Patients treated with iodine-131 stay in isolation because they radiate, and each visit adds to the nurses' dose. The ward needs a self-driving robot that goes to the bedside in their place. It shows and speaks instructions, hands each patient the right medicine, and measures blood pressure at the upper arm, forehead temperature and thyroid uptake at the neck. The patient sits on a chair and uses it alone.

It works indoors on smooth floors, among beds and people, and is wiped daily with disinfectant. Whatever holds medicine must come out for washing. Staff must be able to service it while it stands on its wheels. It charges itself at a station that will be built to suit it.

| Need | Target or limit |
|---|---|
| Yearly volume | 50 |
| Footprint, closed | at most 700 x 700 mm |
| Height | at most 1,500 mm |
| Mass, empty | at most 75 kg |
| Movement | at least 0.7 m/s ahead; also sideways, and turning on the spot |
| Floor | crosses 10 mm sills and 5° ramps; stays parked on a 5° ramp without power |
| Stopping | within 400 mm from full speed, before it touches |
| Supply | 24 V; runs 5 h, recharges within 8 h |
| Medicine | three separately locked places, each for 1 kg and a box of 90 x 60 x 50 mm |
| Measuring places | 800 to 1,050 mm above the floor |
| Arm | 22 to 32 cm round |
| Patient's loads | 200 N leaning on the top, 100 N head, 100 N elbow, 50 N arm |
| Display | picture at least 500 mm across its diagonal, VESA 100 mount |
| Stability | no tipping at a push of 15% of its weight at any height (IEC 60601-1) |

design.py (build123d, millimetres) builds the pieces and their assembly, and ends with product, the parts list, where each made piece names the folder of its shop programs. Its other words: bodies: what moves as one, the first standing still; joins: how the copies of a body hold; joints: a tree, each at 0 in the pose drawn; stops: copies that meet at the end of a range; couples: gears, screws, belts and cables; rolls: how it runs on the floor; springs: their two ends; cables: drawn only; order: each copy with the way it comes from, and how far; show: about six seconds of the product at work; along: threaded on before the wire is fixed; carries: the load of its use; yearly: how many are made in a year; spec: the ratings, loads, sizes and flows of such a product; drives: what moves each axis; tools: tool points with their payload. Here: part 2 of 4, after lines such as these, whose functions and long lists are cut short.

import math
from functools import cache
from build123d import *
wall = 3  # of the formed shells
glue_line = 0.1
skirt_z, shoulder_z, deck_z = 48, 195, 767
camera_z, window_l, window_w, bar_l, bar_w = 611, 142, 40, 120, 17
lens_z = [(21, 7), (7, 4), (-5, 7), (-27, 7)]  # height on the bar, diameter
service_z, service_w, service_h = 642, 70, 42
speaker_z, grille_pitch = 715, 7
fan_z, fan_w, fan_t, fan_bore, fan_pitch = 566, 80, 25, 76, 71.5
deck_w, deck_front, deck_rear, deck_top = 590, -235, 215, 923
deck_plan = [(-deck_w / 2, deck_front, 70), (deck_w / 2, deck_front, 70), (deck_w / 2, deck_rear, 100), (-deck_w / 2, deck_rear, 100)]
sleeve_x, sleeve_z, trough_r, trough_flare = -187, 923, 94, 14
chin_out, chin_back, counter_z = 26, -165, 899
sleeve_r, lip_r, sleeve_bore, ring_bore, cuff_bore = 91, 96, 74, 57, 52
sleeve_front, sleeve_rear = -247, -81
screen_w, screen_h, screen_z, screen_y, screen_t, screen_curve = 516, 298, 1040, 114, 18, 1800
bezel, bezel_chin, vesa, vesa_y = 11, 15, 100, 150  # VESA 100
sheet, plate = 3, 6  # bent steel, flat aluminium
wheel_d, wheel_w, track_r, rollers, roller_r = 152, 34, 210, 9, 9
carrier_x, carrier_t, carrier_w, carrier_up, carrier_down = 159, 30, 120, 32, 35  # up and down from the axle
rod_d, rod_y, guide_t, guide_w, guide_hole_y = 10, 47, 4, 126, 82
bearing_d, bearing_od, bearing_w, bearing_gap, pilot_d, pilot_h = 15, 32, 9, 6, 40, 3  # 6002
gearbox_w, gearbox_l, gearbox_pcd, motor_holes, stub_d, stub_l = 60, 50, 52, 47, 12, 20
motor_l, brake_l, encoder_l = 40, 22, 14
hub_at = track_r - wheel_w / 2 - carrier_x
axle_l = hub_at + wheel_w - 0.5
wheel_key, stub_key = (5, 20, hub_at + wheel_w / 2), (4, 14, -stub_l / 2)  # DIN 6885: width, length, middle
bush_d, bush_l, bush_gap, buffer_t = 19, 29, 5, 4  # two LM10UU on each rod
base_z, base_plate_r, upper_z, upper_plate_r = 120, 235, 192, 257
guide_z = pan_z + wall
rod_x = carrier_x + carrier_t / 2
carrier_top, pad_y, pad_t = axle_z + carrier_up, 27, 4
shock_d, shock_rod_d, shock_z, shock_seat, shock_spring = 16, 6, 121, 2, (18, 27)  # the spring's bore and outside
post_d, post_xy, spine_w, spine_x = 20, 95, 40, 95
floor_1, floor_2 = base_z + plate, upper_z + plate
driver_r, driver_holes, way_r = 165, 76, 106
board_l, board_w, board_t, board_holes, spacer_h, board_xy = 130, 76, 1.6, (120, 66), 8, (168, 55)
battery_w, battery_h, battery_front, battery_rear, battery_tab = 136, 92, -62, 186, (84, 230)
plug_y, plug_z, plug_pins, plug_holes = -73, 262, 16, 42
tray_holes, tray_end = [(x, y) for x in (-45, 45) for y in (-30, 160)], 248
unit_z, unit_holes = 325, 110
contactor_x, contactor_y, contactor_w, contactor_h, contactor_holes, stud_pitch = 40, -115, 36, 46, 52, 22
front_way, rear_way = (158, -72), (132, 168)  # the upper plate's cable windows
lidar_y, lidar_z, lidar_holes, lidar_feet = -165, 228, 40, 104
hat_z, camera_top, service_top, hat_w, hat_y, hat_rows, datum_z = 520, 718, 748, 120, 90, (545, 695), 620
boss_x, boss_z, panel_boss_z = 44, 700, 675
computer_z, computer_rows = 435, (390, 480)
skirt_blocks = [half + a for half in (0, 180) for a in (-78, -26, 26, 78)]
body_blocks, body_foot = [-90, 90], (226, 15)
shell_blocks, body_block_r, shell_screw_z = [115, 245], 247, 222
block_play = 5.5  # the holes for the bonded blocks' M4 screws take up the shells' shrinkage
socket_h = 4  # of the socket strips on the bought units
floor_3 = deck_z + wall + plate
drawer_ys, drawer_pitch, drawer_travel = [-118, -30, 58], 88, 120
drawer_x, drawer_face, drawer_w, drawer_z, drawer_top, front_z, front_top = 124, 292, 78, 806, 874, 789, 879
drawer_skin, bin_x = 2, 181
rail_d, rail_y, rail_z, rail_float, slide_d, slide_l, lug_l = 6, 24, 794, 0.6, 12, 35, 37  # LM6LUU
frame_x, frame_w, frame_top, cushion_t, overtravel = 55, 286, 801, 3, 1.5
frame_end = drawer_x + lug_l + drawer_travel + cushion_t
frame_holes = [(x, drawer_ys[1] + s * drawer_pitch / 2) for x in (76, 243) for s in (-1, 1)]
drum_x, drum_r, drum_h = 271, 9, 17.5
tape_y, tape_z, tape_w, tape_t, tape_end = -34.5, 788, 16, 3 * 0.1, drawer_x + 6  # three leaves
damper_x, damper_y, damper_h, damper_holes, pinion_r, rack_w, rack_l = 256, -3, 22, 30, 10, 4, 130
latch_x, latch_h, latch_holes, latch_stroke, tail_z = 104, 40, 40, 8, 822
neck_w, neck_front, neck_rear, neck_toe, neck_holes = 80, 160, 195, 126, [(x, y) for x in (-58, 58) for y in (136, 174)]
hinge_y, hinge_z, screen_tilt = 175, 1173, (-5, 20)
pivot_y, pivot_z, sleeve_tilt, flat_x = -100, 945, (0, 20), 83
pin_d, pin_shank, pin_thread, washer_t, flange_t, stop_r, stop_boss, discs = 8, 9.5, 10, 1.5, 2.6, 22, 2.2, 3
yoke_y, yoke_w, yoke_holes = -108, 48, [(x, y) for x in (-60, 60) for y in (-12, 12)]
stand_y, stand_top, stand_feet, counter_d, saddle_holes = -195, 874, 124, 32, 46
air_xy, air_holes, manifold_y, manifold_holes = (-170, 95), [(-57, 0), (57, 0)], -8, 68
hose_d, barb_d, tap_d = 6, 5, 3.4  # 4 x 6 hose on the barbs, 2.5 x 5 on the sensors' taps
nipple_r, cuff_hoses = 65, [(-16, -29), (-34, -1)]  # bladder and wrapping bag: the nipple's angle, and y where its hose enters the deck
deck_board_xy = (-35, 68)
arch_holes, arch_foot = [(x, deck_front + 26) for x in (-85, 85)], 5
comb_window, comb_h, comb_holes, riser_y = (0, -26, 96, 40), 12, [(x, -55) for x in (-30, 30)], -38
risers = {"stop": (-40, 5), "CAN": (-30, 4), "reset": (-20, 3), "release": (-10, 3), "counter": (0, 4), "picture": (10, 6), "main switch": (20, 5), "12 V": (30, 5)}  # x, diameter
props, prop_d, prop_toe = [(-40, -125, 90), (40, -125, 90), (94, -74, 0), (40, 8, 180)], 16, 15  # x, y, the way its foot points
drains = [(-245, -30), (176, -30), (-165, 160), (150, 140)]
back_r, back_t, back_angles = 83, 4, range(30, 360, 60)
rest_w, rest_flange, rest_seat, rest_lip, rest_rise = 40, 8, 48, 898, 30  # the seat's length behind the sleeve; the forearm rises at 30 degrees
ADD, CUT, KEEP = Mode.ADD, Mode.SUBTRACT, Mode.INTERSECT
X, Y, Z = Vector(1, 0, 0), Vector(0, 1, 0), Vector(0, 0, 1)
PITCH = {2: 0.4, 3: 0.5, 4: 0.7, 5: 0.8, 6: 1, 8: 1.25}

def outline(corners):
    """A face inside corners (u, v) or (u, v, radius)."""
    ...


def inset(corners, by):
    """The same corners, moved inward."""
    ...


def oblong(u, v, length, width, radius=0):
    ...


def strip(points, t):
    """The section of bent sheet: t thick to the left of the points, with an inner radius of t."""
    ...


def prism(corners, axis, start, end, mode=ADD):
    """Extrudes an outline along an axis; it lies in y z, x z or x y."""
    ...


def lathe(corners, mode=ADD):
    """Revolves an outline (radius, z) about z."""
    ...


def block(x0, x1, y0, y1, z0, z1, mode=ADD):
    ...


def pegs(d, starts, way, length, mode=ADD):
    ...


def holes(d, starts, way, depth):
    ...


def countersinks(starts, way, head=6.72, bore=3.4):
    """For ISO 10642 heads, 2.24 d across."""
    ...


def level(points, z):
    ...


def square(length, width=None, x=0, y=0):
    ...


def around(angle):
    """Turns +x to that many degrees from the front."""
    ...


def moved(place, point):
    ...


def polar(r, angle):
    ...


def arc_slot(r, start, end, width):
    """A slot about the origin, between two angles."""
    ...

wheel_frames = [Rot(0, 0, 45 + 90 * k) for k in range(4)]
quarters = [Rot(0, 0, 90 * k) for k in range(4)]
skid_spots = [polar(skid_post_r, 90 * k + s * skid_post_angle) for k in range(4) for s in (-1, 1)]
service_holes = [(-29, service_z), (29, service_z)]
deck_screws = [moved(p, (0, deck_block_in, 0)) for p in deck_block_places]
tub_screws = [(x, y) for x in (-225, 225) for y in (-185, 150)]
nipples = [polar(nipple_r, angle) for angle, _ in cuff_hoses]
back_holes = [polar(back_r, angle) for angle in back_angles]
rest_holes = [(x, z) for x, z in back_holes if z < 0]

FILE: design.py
@cache
def make_sleeve_back():
    with BuildPart() as back:
        pegs(2 * sleeve_r, [(0, sleeve_rear, 0)], Y, back_t)
        holes(2 * ring_bore, [(0, sleeve_rear, 0)], Y, back_t)
        block(-flat_x, flat_x, sleeve_rear, sleeve_rear + back_t, -100, 100, KEEP)
        holes(4, [(x, sleeve_rear, z) for x, z in back_holes], Y, back_t)
        holes(7, [(x, sleeve_rear, z) for x, z in nipples], Y, back_t)
    return back.part


@cache
def make_elbow_rest():
    """It tilts with the sleeve, and comes off with its back. The elbow lies level with the cuff's bore, 185 to 220 mm from the mouth."""
    back, lip = sleeve_rear + back_t, rest_lip - sleeve_z
    knee = back + rest_seat
    end = knee + (lip + cuff_bore) / math.tan(math.radians(rest_rise))
    with BuildPart() as rest:
        prism([(back, -76), (knee + 4, -68, 30), (end + 9, lip - 10, 6), (end + 3, lip + 1.5, 6), (knee, -cuff_bore, 30), (back + 10, -cuff_bore, 12), (back, -ring_bore)],
              "x", -rest_w / 2, rest_w / 2)
        fillet([e for e in rest.edges().filter_by(Axis.X, reverse=True) if e.center().Y > back + 1], 4)
        yoke = arc_slot(back_r - 3, 206, 334, 16)
        extrude(Pos(0, back, 0) * (Plane.XZ * yoke), rest_flange, dir=Y)
        holes(4, [(x, back, z) for x, z in rest_holes], Y, rest_flange)
    return rest.part


# ================================================================ screen; x = 0 and y = 0 lie in the middle of its face
def curved(width, near, far, z0, z1, radius, mode=ADD):
    """A slab that follows the screen's curve."""
    with BuildPart() as slab:
        pegs(2 * (screen_curve + far), [(0, -screen_curve, z0)], Z, z1 - z0)
        holes(2 * (screen_curve + near), [(0, -screen_curve, z0)], Z, z1 - z0)
        prism(oblong(0, (z0 + z1) / 2, width, z1 - z0, radius), "y", -60, 60, KEEP)
    add(slab.part, mode=mode)


vesa_up = hinge_z - screen_z
picture = (screen_w - 2 * bezel, bezel_chin, screen_h - bezel)


@cache
def make_screen():
    face = lambda corners, y: Pos(0, y, 0) * (Plane.XZ * outline(corners))
    with BuildPart() as screen:
        curved(screen_w, 0, screen_t, 0, screen_h, 4)
        loft([face(oblong(0, vesa_up + 8, 380, 220, 50), 4), face(oblong(0, vesa_up + 4, 220, 150, 25), vesa_y - screen_y)])
        curved(picture[0], -1, 3, *picture[1:], 0, CUT)
        holes(4, [(x, vesa_y - screen_y, z) for x, z in square(vesa, y=vesa_up)], -Y, 9)
    return screen.part


@cache
def make_screen_panel():
    with BuildPart() as panel:
        curved(picture[0], 1, 3, *picture[1:], 0)
    return panel.part


@cache
def make_face_camera():
    with BuildPart() as camera:
        prism([(-17, 0), (17, 0), (17, 13, 4), (-17, 13, 4)], "y", 1, 22)
        holes(8, [(s * 7.5, 1, 6.5) for s in (-1, 1)], Y, 2)  # camera, thermal imager
    return camera.part


@cache
def make_microphone():
    with BuildPart() as microphone:
        prism([(-11, -10, 4), (11, -10, 4), (11, 0), (-11, 0)], "y", -3, 11)
        holes(1.5, [(x, -3, -5) for x in (-5, 0, 5)], Y, 1)
    return microphone.part


@cache
def make_antenna():
    with BuildPart() as antenna:
        prism(oblong(0, 0, 16, 70, 5), "y", 0, 9)
    return antenna.part


# ================================================================ wheel drive; z runs outward along the axle from the carrier's inner face
def keyway(key, d, depth, mode=CUT):
    """A round-ended seat on the -x side of a shaft."""
    width, length, middle = key
    prism(oblong(0, middle, width, length, width / 2), "x", -d / 2 - 1, -d / 2 + depth, mode)


gearbox_holes = [polar(gearbox_pcd / 2, 45 + 90 * k) for k in range(4)]
carrier_outline = oblong((carrier_down - carrier_up) / 2, 0, carrier_up + carrier_down, carrier_w, 4)
seat_end, counterbore, shoulder_d, rod_hole_d, lead_in = pilot_h + 2 * bearing_w + bearing_gap, 5.5, 28, 11, 0.5
bush_seat, bush_depth, shock_thread = bush_d + 0.03, 2 * bush_l + bush_gap, 10  # room for the retaining compound
bush_mouths = [(-carrier_up, s * rod_y, carrier_t / 2) for s in (-1, 1)]
shock_foot = (-carrier_up, 0, carrier_t / 2)


@cache
def make_wheel_carrier():
    with BuildPart() as carrier:
        prism(carrier_outline, "z", 0, carrier_t)
        lathe([(0, 0), (pilot_d / 2 + lead_in, 0), (pilot_d / 2, lead_in), (pilot_d / 2, pilot_h), (bearing_od / 2 + lead_in, pilot_h), (bearing_od / 2, pilot_h + lead_in),
               (bearing_od / 2, seat_end), (shoulder_d / 2, seat_end), (shoulder_d / 2, carrier_t), (0, carrier_t)], CUT)
        holes(5.5, level(gearbox_holes, 0), Z, carrier_t)
        holes(10, level(gearbox_holes, carrier_t), -Z, counterbore)
        holes(bush_seat, bush_mouths, X, bush_depth)
        holes(rod_hole_d, bush_mouths, X, carrier_up + carrier_down)
        add([Solid.make_cone(bush_seat / 2 + lead_in, bush_seat / 2, lead_in, Plane(m, z_dir=X)) for m in bush_mouths], mode=CUT)
        holes(5, [shock_foot], X, shock_thread)
        holes(4.2, [shock_foot], X, shock_thread + 2 * PITCH[5])
    return carrier.part


collar_d, axle_thread = 19, 14
axle_profile = [(stub_d / 2 - 0.01 - lead_in, -stub_l), (stub_d / 2 - 0.01, lead_in - stub_l), (stub_d / 2 - 0.01, 0), (collar_d / 2, 0), (collar_d / 2, pilot_h),
                (bearing_d / 2, pilot_h), (bearing_d / 2, axle_l - lead_in), (bearing_d / 2 - lead_in, axle_l)]


def tapped_end(d, face, depth, way):
    """A blind tapped hole on the axis, with the drill's run beyond the thread."""
    core, drilled = (d - PITCH[d]) / 2, depth + 3 * PITCH[d]
    lathe([(0, face), (d / 2, face), (d / 2, face + way * depth), (core, face + way * depth), (core, face + way * drilled), (0, face + way * (drilled + 0.6 * core))], CUT)


@cache
def make_axle():
    with BuildPart() as axle:
        lathe([(0, -stub_l), *axle_profile, (0, axle_l)])
        tapped_end(6, axle_l, axle_thread, -1)
        keyway(wheel_key, bearing_d, 3)
        keyway(stub_key, stub_d, 2.5)
    return axle.part


def parallel_key(key, d, depth):
    width, length, middle = key
    with BuildPart() as piece:
        prism(oblong(0, middle, width, length, width / 2), "x", -d / 2 + depth - width, -d / 2 + depth)
    return piece.part


@cache
def make_wheel_key():
    return parallel_key(wheel_key, bearing_d, 3)


@cache
def make_gearbox_key():
    return parallel_key(stub_key, stub_d, 2.5)


def ring(bore, outside, length):
    with BuildPart() as piece:
        lathe([(bore / 2, 0), (outside / 2, 0), (outside / 2, length), (bore / 2, length)])
    return piece.part


spacer_bore = bearing_d + 0.1
inner_spacer, outer_spacer = (spacer_bore, collar_d, bearing_gap), (27, bearing_od - 0.1, bearing_gap)
guard_l, guard_d = hub_at - seat_end, 36
guard_profile = [(collar_d / 2, 0), (collar_d / 2, guard_l - 3), (guard_d / 2, guard_l - 3), (guard_d / 2, guard_l)]


@cache
def make_inner_spacer():
    return ring(*inner_spacer)


@cache
def make_outer_spacer():
    return ring(*outer_spacer)


@cache
def make_hair_guard():
    with BuildPart() as guard:
        lathe([(spacer_bore / 2, 0), *guard_profile, (spacer_bore / 2, guard_l)])
    return guard.part


@cache
def make_bearing_inner():
    return ring(bearing_d, 20.4, bearing_w)


@cache
def make_bearing_outer():
    return ring(21, bearing_od, bearing_w)


roller_rows = [(hub_at + roller_r - 0.5, 0), (hub_at + wheel_w - roller_r + 0.5, 180 / rollers)]  # z, first angle
roller_at, roller_half = wheel_d / 2 - roller_r + 0.5, 16


@cache
def make_wheel_frame():
    with BuildPart() as frame:
        lathe([(0, hub_at), (20, hub_at), (20, hub_at + 6), (54, hub_at + 6), (54, hub_at + wheel_w - 6), (20, hub_at + wheel_w - 6), (20, hub_at + wheel_w), (0, hub_at + wheel_w)])
        for z, first in roller_rows:
            for k in range(rollers):
                here, after = (Rot(0, 0, first + 360 * n / rollers) for n in (k, k + 1))
                corners = [moved(here, (50, roller_half + 0.5, 0)), moved(here, (roller_at + 3.5, roller_half + 0.5, 0)),
                           moved(after, (roller_at + 3.5, -roller_half - 0.5, 0)), moved(after, (50, -roller_half - 0.5, 0))]
                prism([(c.X, c.Y) for c in corners], "z", z - 4, z + 4)
        holes(22, [(*polar(37, 60 * k), hub_at) for k in range(6)], Z, wheel_w)
        holes(bearing_d + 0.03, [(0, 0, hub_at)], Z, wheel_w)
        block(-9.8, 0, -2.51, 2.51, hub_at, hub_at + wheel_w, CUT)
    return frame.part


@cache
def make_wheel_rollers():
    """One row: barrels that fill the wheel's circle, on their pins."""
    end_r = math.sqrt((wheel_d / 2) ** 2 - roller_half**2) - roller_at
    with BuildPart() as roller:
        with BuildSketch():
            with BuildLine():
                ThreePointArc((end_r, -roller_half), (wheel_d / 2 - roller_at, 0), (end_r, roller_half))
                Polyline((end_r, roller_half), (2, roller_half), (2, roller_half + 0.5), (0, roller_half + 0.5), (0, -roller_half - 0.5), (2, -roller_half - 0.5),
                         (2, -roller_half), (end_r, -roller_half))
            make_face()
        revolve(axis=Axis.Y)
    with BuildPart() as row:
        with PolarLocations(roller_at, rollers):
            add(roller.part)
    return row.part


motor_z = -gearbox_l
brake_z = motor_z - motor_l
encoder_z = brake_z - brake_l


@cache
def make_gearbox_case():
    with BuildPart() as case:
        prism(oblong(0, 0, gearbox_w, gearbox_w, 6), "z", -gearbox_l, 0)
        lathe([(gearbox_w / 2 - 0.5, -36), (50, -36), (50, -15), (gearbox_w / 2 - 0.5, -15)], CUT)
        pegs(pilot_d - 0.02, [(0, 0, 0)], Z, pilot_h)
        holes(26, [(0, 0, -gearbox_l)], Z, gearbox_l + pilot_h)
        holes(30, [(0, 0, -gearbox_l)], Z, 3)
        holes(5, level(gearbox_holes, 0), -Z, 13)
        holes(4, level(square(motor_holes), -gearbox_l), Z, 10)
    return case.part


@cache
def make_gearbox_output():
    with BuildPart() as output:
        pegs(25.9, [(0, 0, -29)], Z, 29)
        holes(stub_d, [(0, 0, 0)], -Z, stub_l + 2)
        block(-7.8, 0, -2.01, 2.01, -stub_l - 2, 0, CUT)
    return output.part


@cache
def make_gearbox_input():
    with BuildPart() as sun:
        pegs(25.9, [(0, 0, motor_z + 4)], Z, 16.5)
        holes(8, [(0, 0, motor_z + 4)], Z, 14)
        block(-5, -3.5, -3, 3, motor_z + 4, motor_z + 18)
    return sun.part


@cache
def make_motor_stator():
    with BuildPart() as stator:
        prism(oblong(0, 0, gearbox_w, gearbox_w, 6), "z", motor_z - 6, motor_z)
        pegs(56, [(0, 0, brake_z)], Z, motor_l)
        pegs(29.98, [(0, 0, motor_z)], Z, 2.5)
        holes(31, [(0, 0, brake_z + 4)], Z, motor_l - 10)
        holes(8.1, [(0, 0, brake_z)], Z, motor_l + 3)
        holes(4.5, level(square(motor_holes), motor_z), -Z, 6)
    return stator.part


@cache
def make_motor_rotor():
    with BuildPart() as rotor:
        pegs(8, [(0, 0, encoder_z - 9)], Z, motor_z + 17 - encoder_z + 9)
        pegs(30, [(0, 0, brake_z + 4.05)], Z, motor_l - 10.1)
        block(-5, -3.5, -4, 4, motor_z + 3.5, motor_z + 18, CUT)
    return rotor.part


@cache
def make_motor_brake():
    return ring(8.6, 48, brake_l)


@cache
def make_motor_encoder():
    with BuildPart() as encoder:
        lathe([(0, 0), (18, 0, 2), (18, encoder_l), (4.3, encoder_l), (4.3, 4), (0, 4)])
    return encoder.part


# ================================================================ springing
guide_flange = 94
guide_section = strip([(-guide_flange, base_z - guide_t), (-guide_w / 2 - guide_t, base_z - guide_t), (-guide_w / 2 - guide_t, guide_z), (guide_w / 2 + guide_t, guide_z),
                       (guide_w / 2 + guide_t, base_z - guide_t), (guide_flange, base_z - guide_t)], guide_t)
rod_l, spigot_d, rod_thread = base_z - guide_z - guide_t, 6, 11
rod_profile = [(spigot_d / 2 - 0.02 - lead_in, 0.5 - guide_t), (spigot_d / 2 - 0.02, 0.5 - guide_t + lead_in), (spigot_d / 2 - 0.02, 0), (rod_d / 2 - lead_in, 0), (rod_d / 2, lead_in),
               (rod_d / 2, rod_l - lead_in), (rod_d / 2 - lead_in, rod_l)]


@cache
def make_wheel_guide():
    with BuildPart() as guide:
        prism(guide_section, "x", -carrier_t / 2, carrier_t / 2)
        holes(spigot_d + 0.1, [(0, s * rod_y, guide_z) for s in (-1, 1)], Z, guide_t)
        holes(4, [(0, 0, guide_z)], Z, guide_t)
        holes(6.6, [(0, s * guide_hole_y, base_z) for s in (-1, 1)], -Z, guide_t)
    return guide.part


@cache
def make_guide_rod():
    with BuildPart() as rod:
        lathe([(0, rod_profile[0][1]), *rod_profile, (0, rod_l)])
        tapped_end(5, rod_l, rod_thread, -1)
    return rod.part


# Each wheel stands on a coil-over shock absorber. At 40 N/mm the robot's weight takes up 3.3 mm: with one wheel on a 10 mm edge all four springs
# still press. A helper coil, shut flat on a level floor, keeps the spring seated and the wheel gripping as it drops into a gap.
spring_l = upper_z - carrier_top - 2 * shock_seat


@cache
def make_wheel_spring():
    return ring(*shock_spring, spring_l)


@cache
def make_shock_body():
    seat, bore = upper_z - shock_seat, shock_rod_d / 2 + 0.02
    with BuildPart() as body:
        lathe([(0, shock_z + 36), (bore, shock_z + 36), (bore, shock_z), (shock_d / 2, shock_z, 1), (shock_d / 2, seat), (14, seat), (14, upper_z), (2.5, upper_z),
               (2.5, floor_2 + 8), (0, floor_2 + 8)])
    return body.part


@cache
def make_shock_rod():
    seat = carrier_top + shock_seat
    with BuildPart() as rod:
        lathe([(0, carrier_top - 8), (2.5, carrier_top - 8), (2.5, carrier_top), (14, carrier_top), (14, seat), (8.5, seat), (8.5, seat + 2), (shock_rod_d / 2, seat + 2),
               (shock_rod_d / 2, shock_z + 24), (0, shock_z + 24)])
    return rod.part


bush_spacer = (14, bush_d - 0.1, bush_gap)


@cache
def make_bush_spacer():
    return ring(*bush_spacer)


@cache
def make_rebound_buffer():
    return ring(rod_d + 0.5, 26, buffer_t)


@cache
def make_rod_bushing():
    return ring(rod_d + 0.02, bush_d, bush_l)


@cache
def make_rubber_foot():
    with BuildPart() as pad:
        lathe([(0, -pad_t), (6.7, -pad_t), (8, 0), (0, 0)])
    return pad.part


# ================================================================ frame
posts = square(2 * post_xy)
spines = [(-spine_x, 0), (spine_x, 0)]
shock_spots = [polar(rod_x, 45 + 90 * k) for k in range(4)]
body_boards = [Pos(s * board_xy[0], board_xy[1], floor_2 + spacer_h) * Rot(0, 0, 90) for s in (-1, 1)]  # power, motion: both lie open once the rear shell is off
front_spots = [(s * body_foot[0], body_foot[1]) for s in (-1, 1)]
base_window, upper_window = oblong(0, 0, 32, 56, 16), oblong(0, 0, 64, 50, 20)  # for cables
base_windows, upper_windows = [q * Pos(way_r, 0, base_z) for q in quarters], [Pos(s * x, y, upper_z) for x, y in (front_way, rear_way) for s in (-1, 1)]
skirt_spots, skirt_sink = [polar(body_block_r, a - 90) for a in skirt_blocks], (8.96, 4.3)  # the heads lie flush: the front shell's blocks slide over them
contactor_spots = [(s * contactor_x + x, contactor_y) for s in (-1, 1) for x in (-contactor_holes / 2, contactor_holes / 2)]
bracket_hole = 22
bracket_spots = [(x, s * (spine_w / 2 + bracket_hole)) for x, _ in spines for s in (-1, 1)]


@cache
def make_base_plate():
    with BuildPart() as base:
        pegs(2 * base_plate_r, [(0, 0, base_z)], Z, plate)
        for frame in wheel_frames:
            extrude(frame * Pos(0, 0, base_z) * outline(oblong(track_r + 30, 0, 100, 142, 6)), plate, mode=CUT)
            extrude(frame * Pos(0, 0, base_z) * outline(oblong(rod_x + 15, 0, 62, 32, 16)), plate, mode=CUT)  # for the shock absorber
            holes(5.5, [moved(frame, (rod_x, s * rod_y, base_z)) for s in (-1, 1)], Z, plate)
            holes(6, [moved(frame, (rod_x, s * guide_hole_y, base_z)) for s in (-1, 1)], Z, plate)
        for quarter, window in zip(quarters, base_windows):
            extrude(window * outline(base_window), plate, mode=CUT)
            holes(3, [moved(quarter, (driver_r, s * driver_holes / 2, base_z)) for s in (-1, 1)], Z, plate)
        holes(6.6, level(posts + skid_spots, base_z), Z, plate)
    return base.part


def edge_trim(window):
    with BuildPart() as trim:
        prism(inset(window, glue_line), "z", 0, plate)
        prism(inset(window, -3), "z", plate, plate + 1)
        prism(inset(window, 1), "z", 0, plate + 1, CUT)
    return trim.part


@cache
def make_base_trim():
    return edge_trim(base_window)


@cache
def make_upper_trim():
    return edge_trim(upper_window)


post_l, skid_post_l, post_thread = upper_z - floor_1, base_z - guide_z, 14


def pillar(length):
    with BuildPart() as post:
        lathe([(0, 0), (post_d / 2 - lead_in, 0), (post_d / 2, lead_in), (post_d / 2, length - lead_in), (post_d / 2 - lead_in, length), (0, length)])
        tapped_end(6, 0, post_thread, 1)
        tapped_end(6, length, post_thread, -1)
    return post.part


@cache
def make_post():
    return pillar(post_l)


@cache
def make_skid_post():
    return pillar(skid_post_l)


@cache
def make_upper_plate():
    with BuildPart() as upper:
        pegs(2 * upper_plate_r, [(0, 0, upper_z)], Z, plate)
        for window in upper_windows:
            extrude(window * outline(upper_window), plate, mode=CUT)
        holes(6.6, level(posts, upper_z), Z, plate)
        holes(9, level(spines, upper_z), Z, plate)
        holes(6, level(bracket_spots, upper_z), Z, plate)
        holes(5.5, level(shock_spots, upper_z), Z, plate)
        holes(3, level(tray_holes, upper_z) + [moved(p, (x, y, -spacer_h - plate)) for p in body_boards for x, y in square(*board_holes)], Z, plate)
        holes(4, level(front_spots + contactor_spots + [(s * lidar_feet / 2, lidar_y) for s in (-1, 1)], upper_z), Z, plate)
        holes(4.5, [moved(around(a), (body_block_r, 0, upper_z)) for a in shell_blocks], Z, plate)
        holes(skirt_sink[1], level(skirt_spots, upper_z), Z, plate)
        countersinks(level(skirt_spots, floor_2), -Z, *skirt_sink)
    return upper.part


spine_l, spine_core, spine_thread = deck_z + wall - floor_2, 6.8, 20
slot_half = [(4.1, 20), (4.1, 15.7), (9.5, 15.7), (9.5, 13), (4.2, 7.7)]  # the 8 mm slot of a 40 x 40 profile
spine_outline = [polar(math.hypot(u, v), math.degrees(math.atan2(v, u)) + 90 * k) for k in range(4)
                 for u, v in [(20, 18), (18, 20), *slot_half, *((-u, v) for u, v in slot_half[::-1])]]
spine_voids = [[(x + a * 2.5, y + b * 2.5) for a, b in ((-1, -1), (1, -1), (1, 1), (-1, 1))] for x, y in square(29.6)]


@cache
def make_spine():
    with BuildPart() as spine:
        prism(spine_outline, "z", 0, spine_l)
        for void in spine_voids:
            prism(void, "z", 0, spine_l, CUT)
        holes(spine_core, [(0, 0, 0)], Z, spine_l)
        holes(8, [(0, 0, 0), (0, 0, spine_l - spine_thread)], Z, spine_thread)
        holes(datum_d, [(0, -spine_w / 2, datum_z - floor_2)], Y, spine_w)
    return spine.part


datum_d, datum_l = 4, 45


@cache
def make_datum_pin():
    """Its two ends set the height of the camera and service brackets."""
    with BuildPart() as pin:
        lathe([(0, 0), (1.6, 0), (datum_d / 2, 0.4), (datum_d / 2, datum_l - 0.4), (1.6, datum_l), (0, datum_l)])
    return pin.part


@cache
def make_slot_nut():
    """z = 0 is the profile's face; the slot runs along y."""
    with BuildPart() as nut:
        prism([(-4, -10.5), (4, -10.5), (7.5, -7), (7.5, -4.3), (3.9, -4.3), (3.9, -2.5), (-3.9, -2.5), (-3.9, -4.3), (-7.5, -4.3), (-7.5, -7)], "y", -10, 10)
        holes(6, [(0, 0, 0)], -Z, 11)
    return nut.part


@cache
def make_corner_bracket():
    with BuildPart() as bracket:
        prism([(0, 0), (40, 0), (40, 5), (5, 40), (0, 40)], "x", -18, 18)
        block(-14, 14, 5, 41, 5, 41, CUT)
        holes(6.6, [(0, bracket_hole, 0)], Z, 5)
        holes(6.6, [(0, 0, bracket_hole)], Y, 5)
    return bracket.part


def hat_section(feet, width, foot_level, top):
    """A hat that stands on its feet, outside sizes."""
    return strip([(-feet / 2, foot_level), (sheet - width / 2, foot_level), (sheet - width / 2, top - sheet), (width / 2 - sheet, top - sheet),
                  (width / 2 - sheet, foot_level), (feet / 2, foot_level)], sheet)

def spine_hat(top):
    """Spans the two spines on their +y side."""
    prism(hat_section(2 * spine_x + 30, hat_w, spine_w / 2, hat_y), "z", hat_z, top)
    holes(6.6, [(x, spine_w / 2, z) for x, _ in spines for z in hat_rows], Y, sheet)
    for x, _ in spines:
        prism(oblong(x, datum_z, datum_d + 2, datum_d + 0.2, datum_d / 2 + 0.1), "y", spine_w / 2, spine_w / 2 + sheet, CUT)


camera_holes = [(0, camera_z + s * 50) for s in (-1, 1)]
speaker_holes, fan_holes = square(44, y=speaker_z), square(fan_pitch, y=fan_z)
socket_panel_holes = [(0, service_z + s * 24) for s in (-1, 1)]


@cache
def make_camera_bracket():
    with BuildPart() as bracket:
        spine_hat(camera_top)
        holes(4.5, [(x, hat_y, z) for x, z in camera_holes + [(-boss_x, panel_boss_z), (boss_x, panel_boss_z)]], -Y, sheet)
        prism(oblong(0, camera_z, 18, 30, 9), "y", hat_y - sheet, hat_y, CUT)
    return bracket.part


@cache
def make_service_bracket():
    with BuildPart() as bracket:
        spine_hat(service_top)
        holes(4, [(x, hat_y, z) for x, z in fan_holes], -Y, sheet)
        holes(fan_bore, [(0, hat_y, fan_z)], -Y, sheet)
        holes(3, [(x, hat_y, z) for x, z in speaker_holes + service_holes + socket_panel_holes + [(-boss_x, boss_z), (boss_x, boss_z)]], -Y, sheet)
        holes(44, [(0, hat_y, speaker_z)], -Y, sheet)
        holes(8, [(s * boss_x, hat_y, panel_boss_z) for s in (-1, 1)], -Y, sheet)  # the front shell's upper screws are driven through these
        prism(oblong(0, service_z, 36, 30, 3), "y", hat_y - sheet, hat_y, CUT)
    return bracket.part


@cache
def make_lidar_bracket():
    with BuildPart() as bracket:
        prism(hat_section(lidar_feet + 22, 74, floor_2, lidar_z), "y", -28, 28)
        holes(3.4, level(square(lidar_holes), lidar_z), -Z, sheet)
        holes(4.5, [(s * lidar_feet / 2, 0, floor_2) for s in (-1, 1)], Z, sheet)
    return bracket.part


tray_half, tray_top, tongue_y = battery_w / 2 + 1 + sheet, 242, plug_y - 2 * sheet
plug_spots = [(s * plug_holes / 2, plug_y, plug_z) for s in (-1, 1)]
signal_pins = [(0, plug_y, plug_z + z) for z in (-4, 0, 4)]


@cache
def make_battery_tray():
    with BuildPart() as tray:
        prism(strip([(-tray_half, tray_top), (-tray_half, floor_2), (tray_half, floor_2), (tray_half, tray_top)], sheet), "y", battery_front, battery_rear - 12)
        prism([(-64, battery_rear - 12), (64, battery_rear - 12), (64, tray_end, 8), (-64, tray_end, 8)], "z", floor_2, floor_2 + sheet)  # the pack is laid on this, at the hatch
        tab = strip([(sheet - tray_half, battery_rear - 12), (sheet - tray_half, battery_rear), (-92, battery_rear)], sheet)
        for s in (-1, 1):
            prism([(s * u, v, r) for u, v, r in tab], "z", tray_top - 24, tray_top)
        prism(strip([(tongue_y, plug_z + 15), (tongue_y, floor_2), (battery_front, floor_2)], sheet), "x", -30, 30)
        prism(oblong(0, plug_z, 31, 17, 2), "y", tongue_y, plug_y, CUT)
        holes(3, plug_spots, -Y, 2 * sheet)
        holes(3, [(s * battery_tab[0], battery_rear, battery_tab[1]) for s in (-1, 1)], -Y, sheet)
        holes(3.4, level(tray_holes, floor_2), Z, sheet)
        countersinks(level(tray_holes, floor_2 + sheet), -Z)
    return tray.part


# ================================================================ bought electrics of the body
@cache
def make_battery():
    low = floor_2 + sheet
    with BuildPart() as pack:
        prism(oblong(0, low + battery_h / 2, battery_w, battery_h, 7), "y", battery_front, battery_rear)
        chamfer(pack.faces().sort_by(Axis.Y)[0].edges(), 5)
        prism(oblong(0, battery_tab[1], 184, 40, 6), "y", battery_rear, battery_rear + 3)
        prism([(-56, battery_rear + 3), (56, battery_rear + 3), (56, battery_rear + 49, 16), (-56, battery_rear + 49, 16)], "z", battery_tab[1] - 7, battery_tab[1] + 7)
        prism(oblong(0, battery_rear + 20.5, 90, 35, 6), "z", low, low + 60, CUT)  # the handle takes four fingers
        block(-16, 16, plug_y + 1, battery_front, plug_z - 9, plug_z + 9)  # socket
        holes(5, [(s * plug_pins / 2, plug_y, plug_z) for s in (-1, 1)], Y, 10)
        holes(1.5, signal_pins, Y, 10)
        holes(3.4, [(s * battery_tab[0], battery_rear, battery_tab[1]) for s in (-1, 1)], Y, 3)
    return pack.part


@cache
def make_battery_plug():
    """The pack meets it as it slides home."""
    with BuildPart() as plug:
        prism(oblong(0, plug_z, plug_holes + 10, 22, 3), "y", plug_y - sheet, plug_y)
        prism(oblong(0, plug_z, 30, 16, 2), "y", plug_y - 25, plug_y)
        pegs(5, [(s * plug_pins / 2, plug_y, plug_z) for s in (-1, 1)], Y, 8)
        pegs(1.5, signal_pins, Y, 6)
        holes(3.4, plug_spots, -Y, sheet)
    return plug.part


def flanged_box(length, width, height, hole_pitch, hole_d, sockets, fins=0, ear=2):
    """A cased unit on z = 0 with two mounting ears along y; sockets: the bounds of its socket strips."""
    with BuildPart() as unit:
        prism(oblong(0, 0, width, hole_pitch + round(3 * hole_d), 3), "z", 0, ear)
        prism(oblong(0, 0, width, length, 2), "z", 0, height)
        for k in range(fins):
            block(-width / 2, width / 2, (k + 0.75) * length / (fins + 1) - length / 2, (k + 1.25) * length / (fins + 1) - length / 2, height - 6, height, CUT)
        for bounds in sockets:
            block(*bounds)
        holes(hole_d, [(0, s * hole_pitch / 2, 0) for s in (-1, 1)], Z, ear)
    return unit.part


@cache
def make_motor_driver():
    return flanged_box(64, 56, 30, driver_holes, 3.4, [(-28 - socket_h, -28, -24, 24, 14, 26), (-26, -14, -28, 28, 24, 32)], 5)


unit_l, unit_w = 90, 60


def spine_unit(height, rear, fins=0):
    """Upright on a spine's outer face, with terminal strips above, below and at the rear (1 or -1 along x)."""
    strips = [(-22, 22, -unit_l / 2 - socket_h, unit_l / 2 + socket_h, 8, 25), (*sorted((0, rear * (unit_w / 2 + socket_h))), -42, 20, 4, 25 if fins else 31)]
    return flanged_box(unit_l, unit_w, height, unit_holes, 6.6, strips, fins, sheet)


@cache
def make_safety_relay():
    return spine_unit(36, -1)


@cache
def make_converter():
    return spine_unit(32, 1, 7)


@cache
def make_contactor():
    """Two shrouded studs on top; the socket of its coil and mirror contact stands beside them."""
    studs = [(-7, 7, s * stud_pitch / 2 - 5, s * stud_pitch / 2 + 5, contactor_h, contactor_h + 2 * socket_h) for s in (-1, 1)]
    return flanged_box(40, contactor_w, contactor_h, contactor_holes, 4.5, [*studs, (8, 17, -5, 5, contactor_h, contactor_h + socket_h)], ear=sheet)


computer_w, computer_h, computer_t = 170, 130, 58


@cache
def make_computer():
    y = spine_w / 2
    with BuildPart() as computer:
        prism(oblong(0, computer_z, 2 * spine_x + 24, computer_h - 10, 5), "y", y, y + sheet)
        prism(oblong(0, y + computer_t / 2, computer_w, computer_t, 4), "z", computer_z - computer_h / 2, computer_z + computer_h / 2)
        for k in range(-6, 7):
            block(12 * k - 4, 12 * k + 4, y + computer_t - 12, y + computer_t, 300, 520, CUT)
        block(-66, 66, y + 4, y + 43, computer_z - computer_h / 2 - socket_h, computer_z + computer_h / 2 + socket_h)  # sockets, below and above
        holes(6.6, [(x, y, z) for x, _ in spines for z in computer_rows], Y, sheet)
    return computer.part


lidar_body = 47


@cache
def make_lidar():
    with BuildPart() as lidar:
        prism(oblong(0, 0, 60, 60, 6), "z", 0, lidar_body)
        holes(3, level(square(lidar_holes), 0), Z, 7)
    return lidar.part


@cache
def make_lidar_hood():
    with BuildPart() as hood:
        lathe([(0, lidar_body), (27.5, lidar_body), (26.5, 78, 2), (0, 78)])
    return hood.part


camera_face = -126


@cache
def make_depth_camera():
    with BuildPart() as camera:
        prism(oblong(0, camera_z, 26, 150, 6), "y", -117, -hat_y)
        prism(oblong(0, camera_z, bar_w, bar_l, bar_w / 2), "y", camera_face, -117)
        for up, d in lens_z:
            holes(d, [(0, camera_face, camera_z + up)], Y, 2)
        holes(4, [(x, -hat_y, z) for x, z in camera_holes], -Y, 8)
    return camera.part


@cache
def make_camera_lenses():
    with BuildPart() as lenses:
        for up, d in lens_z:
            pegs(d, [(0, camera_face + 0.3, camera_z + up)], Y, 1.7)
    return lenses.part


@cache
def make_loudspeaker():
    with BuildPart() as speaker:
        prism(oblong(0, 0, 53, 53, 4.5), "z", 0, 2)
        lathe([(0, -24), (16, -24), (16, -10), (21, 0), (25, 0), (25, 5), (22, 5), (6, -4), (0, -2)])
        lathe([(0, -2), (6, -4), (22, 5), (0, 5)], CUT)
        holes(3.4, level(square(44), 0), Z, 2)
    return speaker.part


@cache
def make_fan():
    """It blows along +z. The impeller is drawn as one with its frame"""
    with BuildPart() as fan:
        prism(oblong(0, 0, fan_w, fan_w, 4), "z", 0, fan_t)
        holes(fan_bore, [(0, 0, 0)], Z, fan_t)
        pegs(34, [(0, 0, 2)], Z, fan_t - 2)
        for quarter in quarters:
            add(quarter * Solid.make_box(fan_w / 2 - 11, 3, 2.5, Plane((10, 6, fan_t - 2.5))))
        for k in range(7):
            add(Rot(0, 0, 360 * k / 7) * Pos(25, 0, 11) * Rot(40, 0, 0) * Solid.make_box(21, 20, 1.2, Plane((-10.5, -10, -0.6))))
        holes(4.5, level(square(fan_pitch), 0), Z, fan_t)
    return fan.part


@cache
def make_socket_panel():
    """Monitor, hand controller, keyboard and mouse."""
    with BuildPart() as panel:
        prism(oblong(0, service_z, 44, 58, 4), "y", hat_y, hat_y + 2)
        block(-17, 17, hat_y - 22, hat_y, service_z - 14, service_z + 14)
        for x, z in square(17, 14, y=service_z):
            block(x - 6.5, x + 6.5, hat_y - 8, hat_y + 2, z - 3, z + 3, CUT)
        holes(3.4, [(x, hat_y, z) for x, z in socket_panel_holes], Y, 2)
    return panel.part


def panel_device(thread, length, head):
    """A round device for a panel at z = 0: its thread below, its head's outline above."""
    with BuildPart() as device:
        lathe([(0, -length), (thread / 2, -length), (thread / 2, 0), *head])
    return device.part


def panel_nut(thread, flats, height=3):
    with BuildPart() as nut:
        prism([polar(flats / math.sqrt(3), 60 * k) for k in range(6)], "z", 0, height)
        holes(thread, [(0, 0, 0)], Z, height)
    return nut.part


@cache
def make_main_switch():
    return panel_device(22, 34, [(14, 0), (14, 1), (13, 2), (8, 2), (8, 0.5), (0, 0.5)])


@cache
def make_main_button():
    with BuildPart() as button:
        lathe([(0, 0.5), (7.5, 0.5), (7.5, 2.5, 1), (0, 2.5)])
    return button.part


@cache
def make_push_button():
    return panel_device(16, 28, [(10, 0), (10, 3, 2), (0, 4)])


@cache
def make_stop_button():
    return panel_device(22, 42, [(15, 0), (15, 8), (10, 8), (10, 15), (20, 15), (20, 25, 6), (0, 28)])


@cache
def make_charging_socket():
    return panel_device(16, 18, [(9.5, 0), (9.5, 2), (8, 2), (8, 7), (6.5, 7), (6.5, -4), (0, -4)])


@cache
def make_dock_receiver():
    return panel_device(12, 18, [(7.5, 0), (7.5, 1.5), (5, 1.5), (5, 4, 3), (0, 4)])


@cache
def make_nut_m12():
    return panel_nut(12, 15)


@cache
def make_nut_m22():
    return panel_nut(22, 25)


@cache
def make_nut_m16():
    return panel_nut(16, 19)


def bare_board():
    with BuildPart() as board:
        prism(oblong(0, 0, board_l, board_w, 3), "z", 0, board_t)
        holes(3.2, level(square(*board_holes), 0), Z, board_t)
    return board.part


@cache
def make_power_board():
    return bare_board()


@cache
def make_motion_board():
    return bare_board()


@cache
def make_deck_board():
    return bare_board()


@cache
def make_board_spacer():
    return ring(3.2, 6, spacer_h)


# ================================================================ inside the deck
plate_z = floor_3 - plate
stand_holes = [(s * stand_feet / 2, stand_y) for s in (-1, 1)]
yoke_spots = [(sleeve_x + x, yoke_y + y) for x, y in yoke_holes]
air_spots = [(air_xy[0] + x, air_xy[1] + y) for x, y in air_holes]
deck_board_spots = square(*board_holes, *deck_board_xy)
damper_spots = [(damper_x + s * damper_holes / 2, y + damper_y) for y in drawer_ys for s in (-1, 1)]
drum_spots = [(drum_x, y + tape_y - tape_t - drum_r) for y in drawer_ys]
pump_x, fill_x = -28, 20
manifold_xy = (air_xy[0] + (pump_x + fill_x) / 2, manifold_y)
manifold_spots = [(manifold_xy[0], manifold_y + s * manifold_holes / 2) for s in (-1, 1)]
prop_places = [Pos(x, y, floor_3) * Rot(0, 0, turn) for x, y, turn in props]
prop_spots = [tuple(moved(p, (prop_toe, 0, 0)))[:2] for p in prop_places]


@cache
def make_deck_plate():
    with BuildPart() as deck:
        prism(inset(deck_plan, 16), "z", plate_z, floor_3)
        for window in (oblong(*comb_window, 8), *(oblong(*drain, *size, 20) for drain, size in zip(drains, ((42, 70), (80, 200), (80, 50), (90, 50))))):
            prism(window, "z", plate_z, floor_3, CUT)
        holes(9, level(spines, plate_z), Z, plate)
        holes(block_play, [(p.X, p.Y, plate_z) for p in deck_screws], Z, plate)
        holes(5, level(neck_holes + stand_holes + yoke_spots, plate_z), Z, plate)
        holes(4, level(tub_screws + frame_holes + arch_holes + air_spots + prop_spots, plate_z), Z, plate)
        holes(3, level(deck_board_spots + comb_holes + manifold_spots, plate_z), Z, plate)
        holes(7, level(latch_spots + damper_spots, plate_z), Z, plate)  # room for screws' tips
    return deck.part


@cache
def make_cable_comb():
    """A collar, bedded in silicone, keeps spills out of the pedestal; the rising cables are tied to its teeth, so that they don't hang on their plugs."""
    window, (x, y, length, width) = oblong(*comb_window, 8), comb_window
    top, teeth = floor_3 + comb_h, riser_y + 4
    with BuildPart() as comb:
        prism(inset(window, -2.5), "z", floor_3, top)
        prism(oblong(x, y - width / 2 - 7, 76, 16, 3), "z", floor_3, floor_3 + wall)
        prism(window, "z", floor_3, top - wall, CUT)
        prism([(u, max(v, teeth), r * (v > teeth)) for u, v, r in window], "z", floor_3, top, CUT)
        for u, d in risers.values():
            prism(oblong(u, riser_y - d / 2 - 0.2 + 10, d + 0.4, 20, d / 2 + 0.2), "z", floor_3, top, CUT)
        holes(3.4, level(comb_holes, floor_3), Z, wall)
    return comb.part


prop_l = deck_top - wall - pad_t - floor_3


@cache
def make_deck_prop():
    """Takes a patient's lean from the deck's top down to the plate."""
    with BuildPart() as prop:
        pegs(prop_d, [(0, 0, 0)], Z, prop_l)
        prism(oblong(7, 0, prop_d + 14, prop_d, 7.9), "z", 0, arch_foot)
        holes(prop_d - 6, [(0, 0, 0)], Z, prop_l - 3)
        holes(4.5, [(prop_toe, 0, 0)], Z, arch_foot)
    return prop.part


rail_ys = [y + s * rail_y for y in drawer_ys for s in (-1, 1)]
keeper_ys = [drawer_ys[0], drawer_ys[2]]
latch_spots = [(latch_x + s * latch_holes / 2, y) for y in drawer_ys for s in (-1, 1)]
frame_floor = floor_3 + sheet


@cache
def make_drawer_frame():
    with BuildPart() as frame:
        prism(strip([(frame_x, frame_top), (frame_x, floor_3), (frame_end + sheet, floor_3), (frame_end + sheet, frame_top)], sheet), "y",
              drawer_ys[1] - frame_w / 2, drawer_ys[1] + frame_w / 2)
        prism(oblong(188, drawer_ys[1], 86, 200, 20), "z", floor_3, frame_floor, CUT)
        holes(18, [(spine_x, 0, floor_3)], Z, sheet)
        holes(4.5, level(frame_holes, floor_3), Z, sheet)
        prism(oblong(props[2][0] + 7, props[2][1], prop_d + 16, prop_d + 2, prop_d / 2 + 1), "z", floor_3, frame_floor, CUT)
        holes(3, level(latch_spots + damper_spots + drum_spots, floor_3), Z, sheet)
        for x, d in ((frame_x, rail_d + 0.1), (frame_end, 4.1)):  # one rail guides each drawer; the other floats sideways and only carries
            holes(d, [(x, y - rail_y, rail_z) for y in drawer_ys], X, sheet)
            for y in drawer_ys:
                prism(oblong(y + rail_y, rail_z, d + 2 * rail_float, d, d / 2), "x", x, x + sheet, CUT)
        holes(3, [(frame_x, y, rail_z) for y in keeper_ys], X, sheet)
    return frame.part


@cache
def make_rail_keeper():
    with BuildPart() as keeper:
        prism(oblong(0, 0, 16, rail_ys[-1] - rail_ys[0] + 24, 3), "z", 0, sheet)
        holes(3.4, [(0, y - drawer_ys[1], 0) for y in keeper_ys], Z, sheet)
    return keeper.part


rail_l = frame_end - frame_x
rail_profile = [(rail_d / 2 - lead_in, 0), (rail_d / 2, lead_in), (rail_d / 2, rail_l - 0.3), (rail_d / 2 - 0.3, rail_l), (1.98, rail_l), (1.98, rail_l + sheet - lead_in),
                (1.98 - lead_in, rail_l + sheet)]


@cache
def make_drawer_rail():
    with BuildPart() as rail:
        lathe([(0, 0), *rail_profile, (0, rail_l + sheet)])
    return rail.part


bolt_w, bolt_rise = 8, 10
rack_x, rack_y, bin_end = damper_x + 6 - rack_l, damper_y + pinion_r, drawer_face + 3


@cache
def make_drawer():
    with BuildPart() as drawer:
        prism(oblong((drawer_x + drawer_face + 4) / 2, 0, drawer_face + 4 - drawer_x, drawer_w, 4), "z", drawer_z, drawer_top)
        with BuildSketch(Plane.YZ.offset(drawer_face)):
            add(outline(oblong(0, (front_z + front_top) / 2, drawer_pitch - 2, front_top - front_z, 6)))
        extrude(amount=7)
        fillet(drawer.faces().sort_by(Axis.X)[-1].edges(), 3)
        for start, end in ((drawer_x + drawer_skin, bin_x - drawer_skin), (bin_x, bin_end)):
            prism(oblong((start + end) / 2, 0, end - start, drawer_w - 2 * drawer_skin, 2), "z", drawer_z + drawer_skin, front_top, CUT)
        holes(30, [((bin_x + bin_end) / 2, -drawer_w / 2, drawer_top)], Y, drawer_w)  # fingers grip the bin here
        block(rack_x - 3, rack_x + rack_l + 3, rack_y + 1, rack_y + rack_w + 2.5, drawer_z - rack_w + 1, drawer_z)  # the rack's seat sets the mesh
        block(rack_x - 0.2, rack_x + rack_l + 0.2, rack_y, rack_y + rack_w, drawer_z - rack_w, drawer_z, CUT)
        block(drawer_x, tape_end + 8, tape_y, -rail_y, frame_floor + 2, tape_z + tape_w / 2)
        holes(1.7, [(tape_end, tape_y, tape_z)], Y, 8)
        for s in (-1, 1):
            lug = [(rail_y - 9, rail_z - 9, 8.9), (rail_y + 9, rail_z - 9, 8.9), (rail_y + 9, rail_z + 5, 0), (drawer_w / 2, drawer_z, 0), (rail_y - 9, drawer_z, 0)]
            prism([(s * u, v, r) for u, v, r in lug], "x", drawer_x, drawer_x + lug_l)
        holes(slide_d + 0.3, [(drawer_x, s * rail_y, rail_z) for s in (-1, 1)], X, slide_l)
        holes(rail_d + 1.5, [(drawer_x, s * rail_y, rail_z) for s in (-1, 1)], X, lug_l)
        block(frame_end + sheet + overtravel, drawer_face, -10, 10, front_z + 2, frame_top - 2)  # meets the frame when pushed home
        prism([(latch_x - 11, tail_z + 2), (latch_x - 9, tail_z), (drawer_x, tail_z), (drawer_x, tail_z + 12), (latch_x + 8, tail_z + 7), (latch_x - 11, tail_z + 7)], "y", -9, 9)
        block(latch_x - bolt_w / 2, latch_x + bolt_w / 2 + overtravel + 1, -5, 5, tail_z, tail_z + 12, CUT)
    return drawer.part


@cache
def make_drawer_bin():
    """Lifts out of the open drawer, to be washed."""
    floor, rim = drawer_z + drawer_skin, oblong((bin_x + bin_end) / 2, 0, bin_end - bin_x - 1, drawer_w - 2 * drawer_skin - 1, 8)
    with BuildPart() as tub:
        prism(rim, "z", floor, drawer_top - 1)
        fillet(tub.edges().group_by(Axis.Z)[0], 6)
        offset(amount=-1.6, openings=tub.faces().sort_by(Axis.Z)[-1])
    return tub.part


@cache
def make_rail_bushing():
    return ring(rail_d + 0.02, slide_d, slide_l)


# Free, the tape coils to R 8, and pulls 5.5 N all the way. Bushings and rack take 1 N and the damper the rest: a drawer opens in 3.2 s, whatever it holds.
@cache
def make_drawer_spring():
    """The tape that is drawn off the drum; its thin leaves are wound together, and are one strip here"""
    with BuildPart() as tape:
        block(tape_end - 5, drum_x, tape_y - tape_t, tape_y, tape_z - tape_w / 2, tape_z + tape_w / 2)
        holes(2.4, [(tape_end, tape_y, tape_z)], -Y, tape_t)
    return tape.part


@cache
def make_spring_drum():
    """It turns on a sleeve of its own"""
    return ring(3.2, 2 * drum_r, drum_h)


@cache
def make_drawer_cushion():
    return ring(rail_d + 0.5, 15, cushion_t)


@cache
def make_damper_case():
    with BuildPart() as case:
        prism(oblong(0, 0, damper_holes + 8, 15, 7.5), "z", 0, 2)
        pegs(20, [(0, 0, 0)], Z, damper_h)
        holes(4.1, [(0, 0, damper_h)], -Z, 8)
        holes(3.4, [(s * damper_holes / 2, 0, 0) for s in (-1, 1)], Z, 2)
    return case.part


@cache
def make_damper_pinion():
    """Its teeth and the rack's are left off"""
    with BuildPart() as pinion:
        pegs(4, [(0, 0, damper_h - 8)], Z, 9)
        pegs(2 * pinion_r - 0.4, [(0, 0, damper_h + 1)], Z, rack_w - 0.5)
    return pinion.part


@cache
def make_damper_rack():
    with BuildPart() as rack:
        block(rack_x, rack_x + rack_l, rack_y, rack_y + rack_w, drawer_z - rack_w, drawer_z)
    return rack.part


@cache
def make_latch_solenoid():
    with BuildPart() as solenoid:
        prism(oblong(0, 0, latch_holes + 9, 20, 3), "z", 0, 2)
        block(-14, 14, -10, 10, 0, latch_h)
        block(-bolt_w / 2 - 0.05, bolt_w / 2 + 0.05, -bolt_w / 2 - 0.05, bolt_w / 2 + 0.05, 14 - latch_stroke, latch_h, CUT)
        block(-17, -14, -6, 6, 24, latch_h + bolt_rise)  # the light barrier that sees the shut drawer's tail
        holes(3.4, [(s * latch_holes / 2, 0, 0) for s in (-1, 1)], Z, 2)
    return solenoid.part


@cache
def make_latch_bolt():
    top = latch_h + bolt_rise
    with BuildPart() as bolt:
        prism([(-bolt_w / 2, 14), (bolt_w / 2, 14), (bolt_w / 2, top - 7.5), (1 - bolt_w / 2, top), (-bolt_w / 2, top)], "y", -bolt_w / 2, bolt_w / 2)
    return bolt.part


@cache
def make_counter_stand():
    with BuildPart() as stand:
        prism(hat_section(stand_feet + 22, stand_feet - 24, floor_3, stand_top), "y", -20, 20)
        holes(5.5, [(s * stand_feet / 2, 0, floor_3) for s in (-1, 1)], Z, sheet)
        holes(3, [(s * saddle_holes / 2, 0, stand_top) for s in (-1, 1)], -Z, sheet)
    return stand.part


saddle_spots = [(s * saddle_holes / 2, 0) for s in (-1, 1)]
cap_seat, counter_waist = stand_top + 30, counter_d - 3


@cache
def make_counter_saddle():
    with BuildPart() as saddle:
        prism(oblong(0, 0, saddle_holes + 12, 40, 4), "z", stand_top, counter_z)
        holes(counter_waist, [(0, -20, counter_z)], Y, 40)
        holes(3.4, level(saddle_spots, stand_top), Z, 30)
    return saddle.part


@cache
def make_counter_cap():
    with BuildPart() as cap:
        prism(oblong(0, 0, saddle_holes + 12, 40, 4), "z", counter_z, cap_seat)
        pegs(counter_d + 6, [(0, -20, counter_z)], Y, 40)
        block(-40, 40, -20, 20, counter_z - 30, counter_z, CUT)
        holes(counter_waist, [(0, -20, counter_z)], Y, 40)
        holes(3.4, level(saddle_spots, counter_z), Z, 30)
    return cap.part


counter_nose, counter_l = deck_front + 8, 170


@cache
def make_gamma_counter():
    near, far = stand_y - counter_nose - 20.5, stand_y - counter_nose + 20.5  # the waist that the saddle grips
    with BuildPart() as counter:
        lathe([(0, 14), (7, 14), (7, 0), (counter_d / 2, 0, 1), (counter_d / 2, near), (counter_waist / 2, near), (counter_waist / 2, far), (counter_d / 2, far),
               (counter_d / 2, counter_l - 12, 2), (6, counter_l - 12), (6, counter_l), (0, counter_l)])
    return counter.part


air_l, air_z = 38, 22
air_seats = {"pump": (pump_x, 27, 24, 32), "fill pump": (fill_x, 38, 33, 50)}  # x, the pump's and its motor's diameter, how far the motor reaches
cradle_w, cradle_l, air_top = 126, air_l + 6, air_z + 8


def cut_air_seats():
    for x, d, motor, _ in air_seats.values():
        holes(d, [(x, -air_l / 2 - 0.1, air_z)], Y, air_l + 0.2)
        holes(motor + 0.5, [(x, -cradle_l / 2, air_z)], Y, cradle_l)
    holes(4.5, level(air_holes, 0), Z, air_top)


@cache
def make_air_cradle():
    with BuildPart() as cradle:
        prism(oblong(0, 0, cradle_w, cradle_l, 5), "z", 0, air_z)
        cut_air_seats()
    return cradle.part


@cache
def make_air_cover():
    with BuildPart() as cover:
        prism(oblong(0, 0, cradle_w, cradle_l, 5), "z", air_z, air_top)
        for x, d, *_ in air_seats.values():
            pegs(d + 6, [(x, -cradle_l / 2, air_z)], Y, cradle_l)
        block(-70, 70, -30, 30, -5, air_z, CUT)
        cut_air_seats()
    return cover.part


barb_l, air_bore = 10, 3
barb_end = air_l / 2 + 12


def diaphragm_pump(d, motor, reach):
    with BuildPart() as pump:
        lathe([(0, -reach), (motor / 2, -reach, 1), (motor / 2, -air_l / 2), (d / 2, -air_l / 2), (d / 2, air_l / 2), (barb_d / 2, air_l / 2), (barb_d / 2, barb_end), (0, barb_end)])
    return pump.part


# The fill pump wraps the cuff on an 80 mm arm (1.5 l) in about 10 s; the small one then raises the 0.2 l bladder, which is bled as it is read.
@cache
def make_air_pump():
    return diaphragm_pump(*air_seats["pump"][1:])


@cache
def make_fill_pump():
    return diaphragm_pump(*air_seats["fill pump"][1:])


manifold_l, manifold_w, manifold_h = 72, 56, 30
# Each circuit: x of its pump's barb, y of its cuff's barb and of its sensor's tap
circuits = [(air_xy[0] + x - manifold_xy[0], y - manifold_y, y - manifold_y + 14) for x, (_, y) in zip((pump_x, fill_x), cuff_hoses)]


@cache
def make_manifold():
    """Each circuit has a bleed valve and a dump valve, both open without current, and a relief valve."""
    right, rear = manifold_l / 2, manifold_w / 2
    with BuildPart() as manifold:
        prism(oblong(0, 0, 20, manifold_holes + 10, 3), "z", 0, 2)
        prism(oblong(0, 0, manifold_l, manifold_w, 2), "z", 0, manifold_h)
        pegs(12, [(-right, y, 12) for _, *ys in circuits for y in ys], -X, 24)  # the four solenoids
        for x, cuff, sensor in circuits:
            pegs(barb_d, [(x, rear, air_z)], Y, barb_l)
            for y, d, bore in ((cuff, barb_d, air_bore), (sensor, tap_d, 2)):
                pegs(d, [(right, y, air_z)], X, barb_l)
                holes(bore, [(x, y, air_z)], X, right + barb_l - x)
            holes(air_bore + 0.2, [(x, rear + barb_l, air_z)], -Y, rear + barb_l - cuff + 2)
        holes(3.4, [(0, s * manifold_holes / 2, 0) for s in (-1, 1)], Z, 2)
    return manifold.part


# ================================================================ sleeve and screen hinges
yoke_in, yoke_top = flat_x + flange_t, pivot_z + 13
stop_slot, stop_head = 7.4, 7
stop_play = math.degrees((stop_slot - stop_head) / 2 / stop_r)


@cache
def make_sleeve_yoke():
    out = yoke_in + sheet
    with BuildPart() as yoke:
        prism(strip([(-out, yoke_top), (-out, floor_3), (out, floor_3), (out, yoke_top)], sheet), "y", yoke_y - yoke_w / 2, yoke_y + yoke_w / 2)
        prism([(yoke_y - yoke_w / 2, floor_3), (yoke_y + yoke_w / 2, floor_3), (yoke_y + yoke_w / 2, yoke_top, 14), (yoke_y - yoke_w / 2, yoke_top, 6)], "x", -out, out, KEEP)
        holes(10.1, [(-out, pivot_y, pivot_z)], X, 2 * out)
        slot = arc_slot(stop_r, 180 - sleeve_tilt[1] + stop_play, 180 - sleeve_tilt[0] - stop_play, stop_slot)
        extrude(Pos(0, pivot_y, pivot_z) * (Plane.YZ * slot), out, both=True, mode=CUT)
        holes(5.5, [(x, yoke_y + y, floor_3) for x, y in yoke_holes], Z, sheet)
    return yoke.part


bush_profile = [(10, 0), (10, flange_t), (5, flange_t), (5, flange_t + sheet - 0.5), (4.7, flange_t + sheet - 0.2)]


@cache
def make_pivot_bush():
    with BuildPart() as bush:
        lathe([(pin_d / 2, 0), *bush_profile, (pin_d / 2, bush_profile[-1][1])])
    return bush.part


pin_head, pin_relief = 3.5, 2
pin_profile = [(2.3, -pin_thread), (3, 0.7 - pin_thread), (3, -pin_relief), (2.35, -pin_relief), (2.35, 0), (pin_d / 2 - 0.33, 0), (pin_d / 2 - 0.03, 0.3), (pin_d / 2 - 0.03, pin_shank),
               (8, pin_shank), (8, pin_shank + pin_head - lead_in), (8 - lead_in, pin_shank + pin_head)]
pin_slot = (1.5, 1.8)


@cache
def make_hinge_pin():
    with BuildPart() as pin:
        lathe([(0, -pin_thread), *pin_profile, (0, pin_shank + pin_head)])
        block(-9, 9, -pin_slot[0] / 2, pin_slot[0] / 2, pin_shank + pin_head - pin_slot[1], pin_shank + pin_head, CUT)
    return pin.part


@cache
def make_friction_washer():
    return ring(pin_d + 0.3, 26, washer_t)


sleeve_disc = (pin_shank - flange_t - sheet - washer_t) / discs  # fitted height


@cache
def make_sleeve_disc_spring():
    """1.05 high when free; a stack presses with 330 N, and the two hold 1.3 N m, over twice the sleeve's moment."""
    with BuildPart() as disc:
        lathe([(4.1, sleeve_disc - 0.6), (8, 0), (8, 0.6), (4.1, sleeve_disc)])
    return disc.part


neck_foot, hinge_up, hinge_down = 68, 12, 22
horn_up, bracket_down = 16, 45  # the tilt ends where the bracket meets the cheeks' horns, or its lower edge their front
neck_top = hinge_z + hinge_up
hinge_holes, leaf_holes = square(30, 18, y=-5), square(44, 56)  # x, z from the hinge's axis
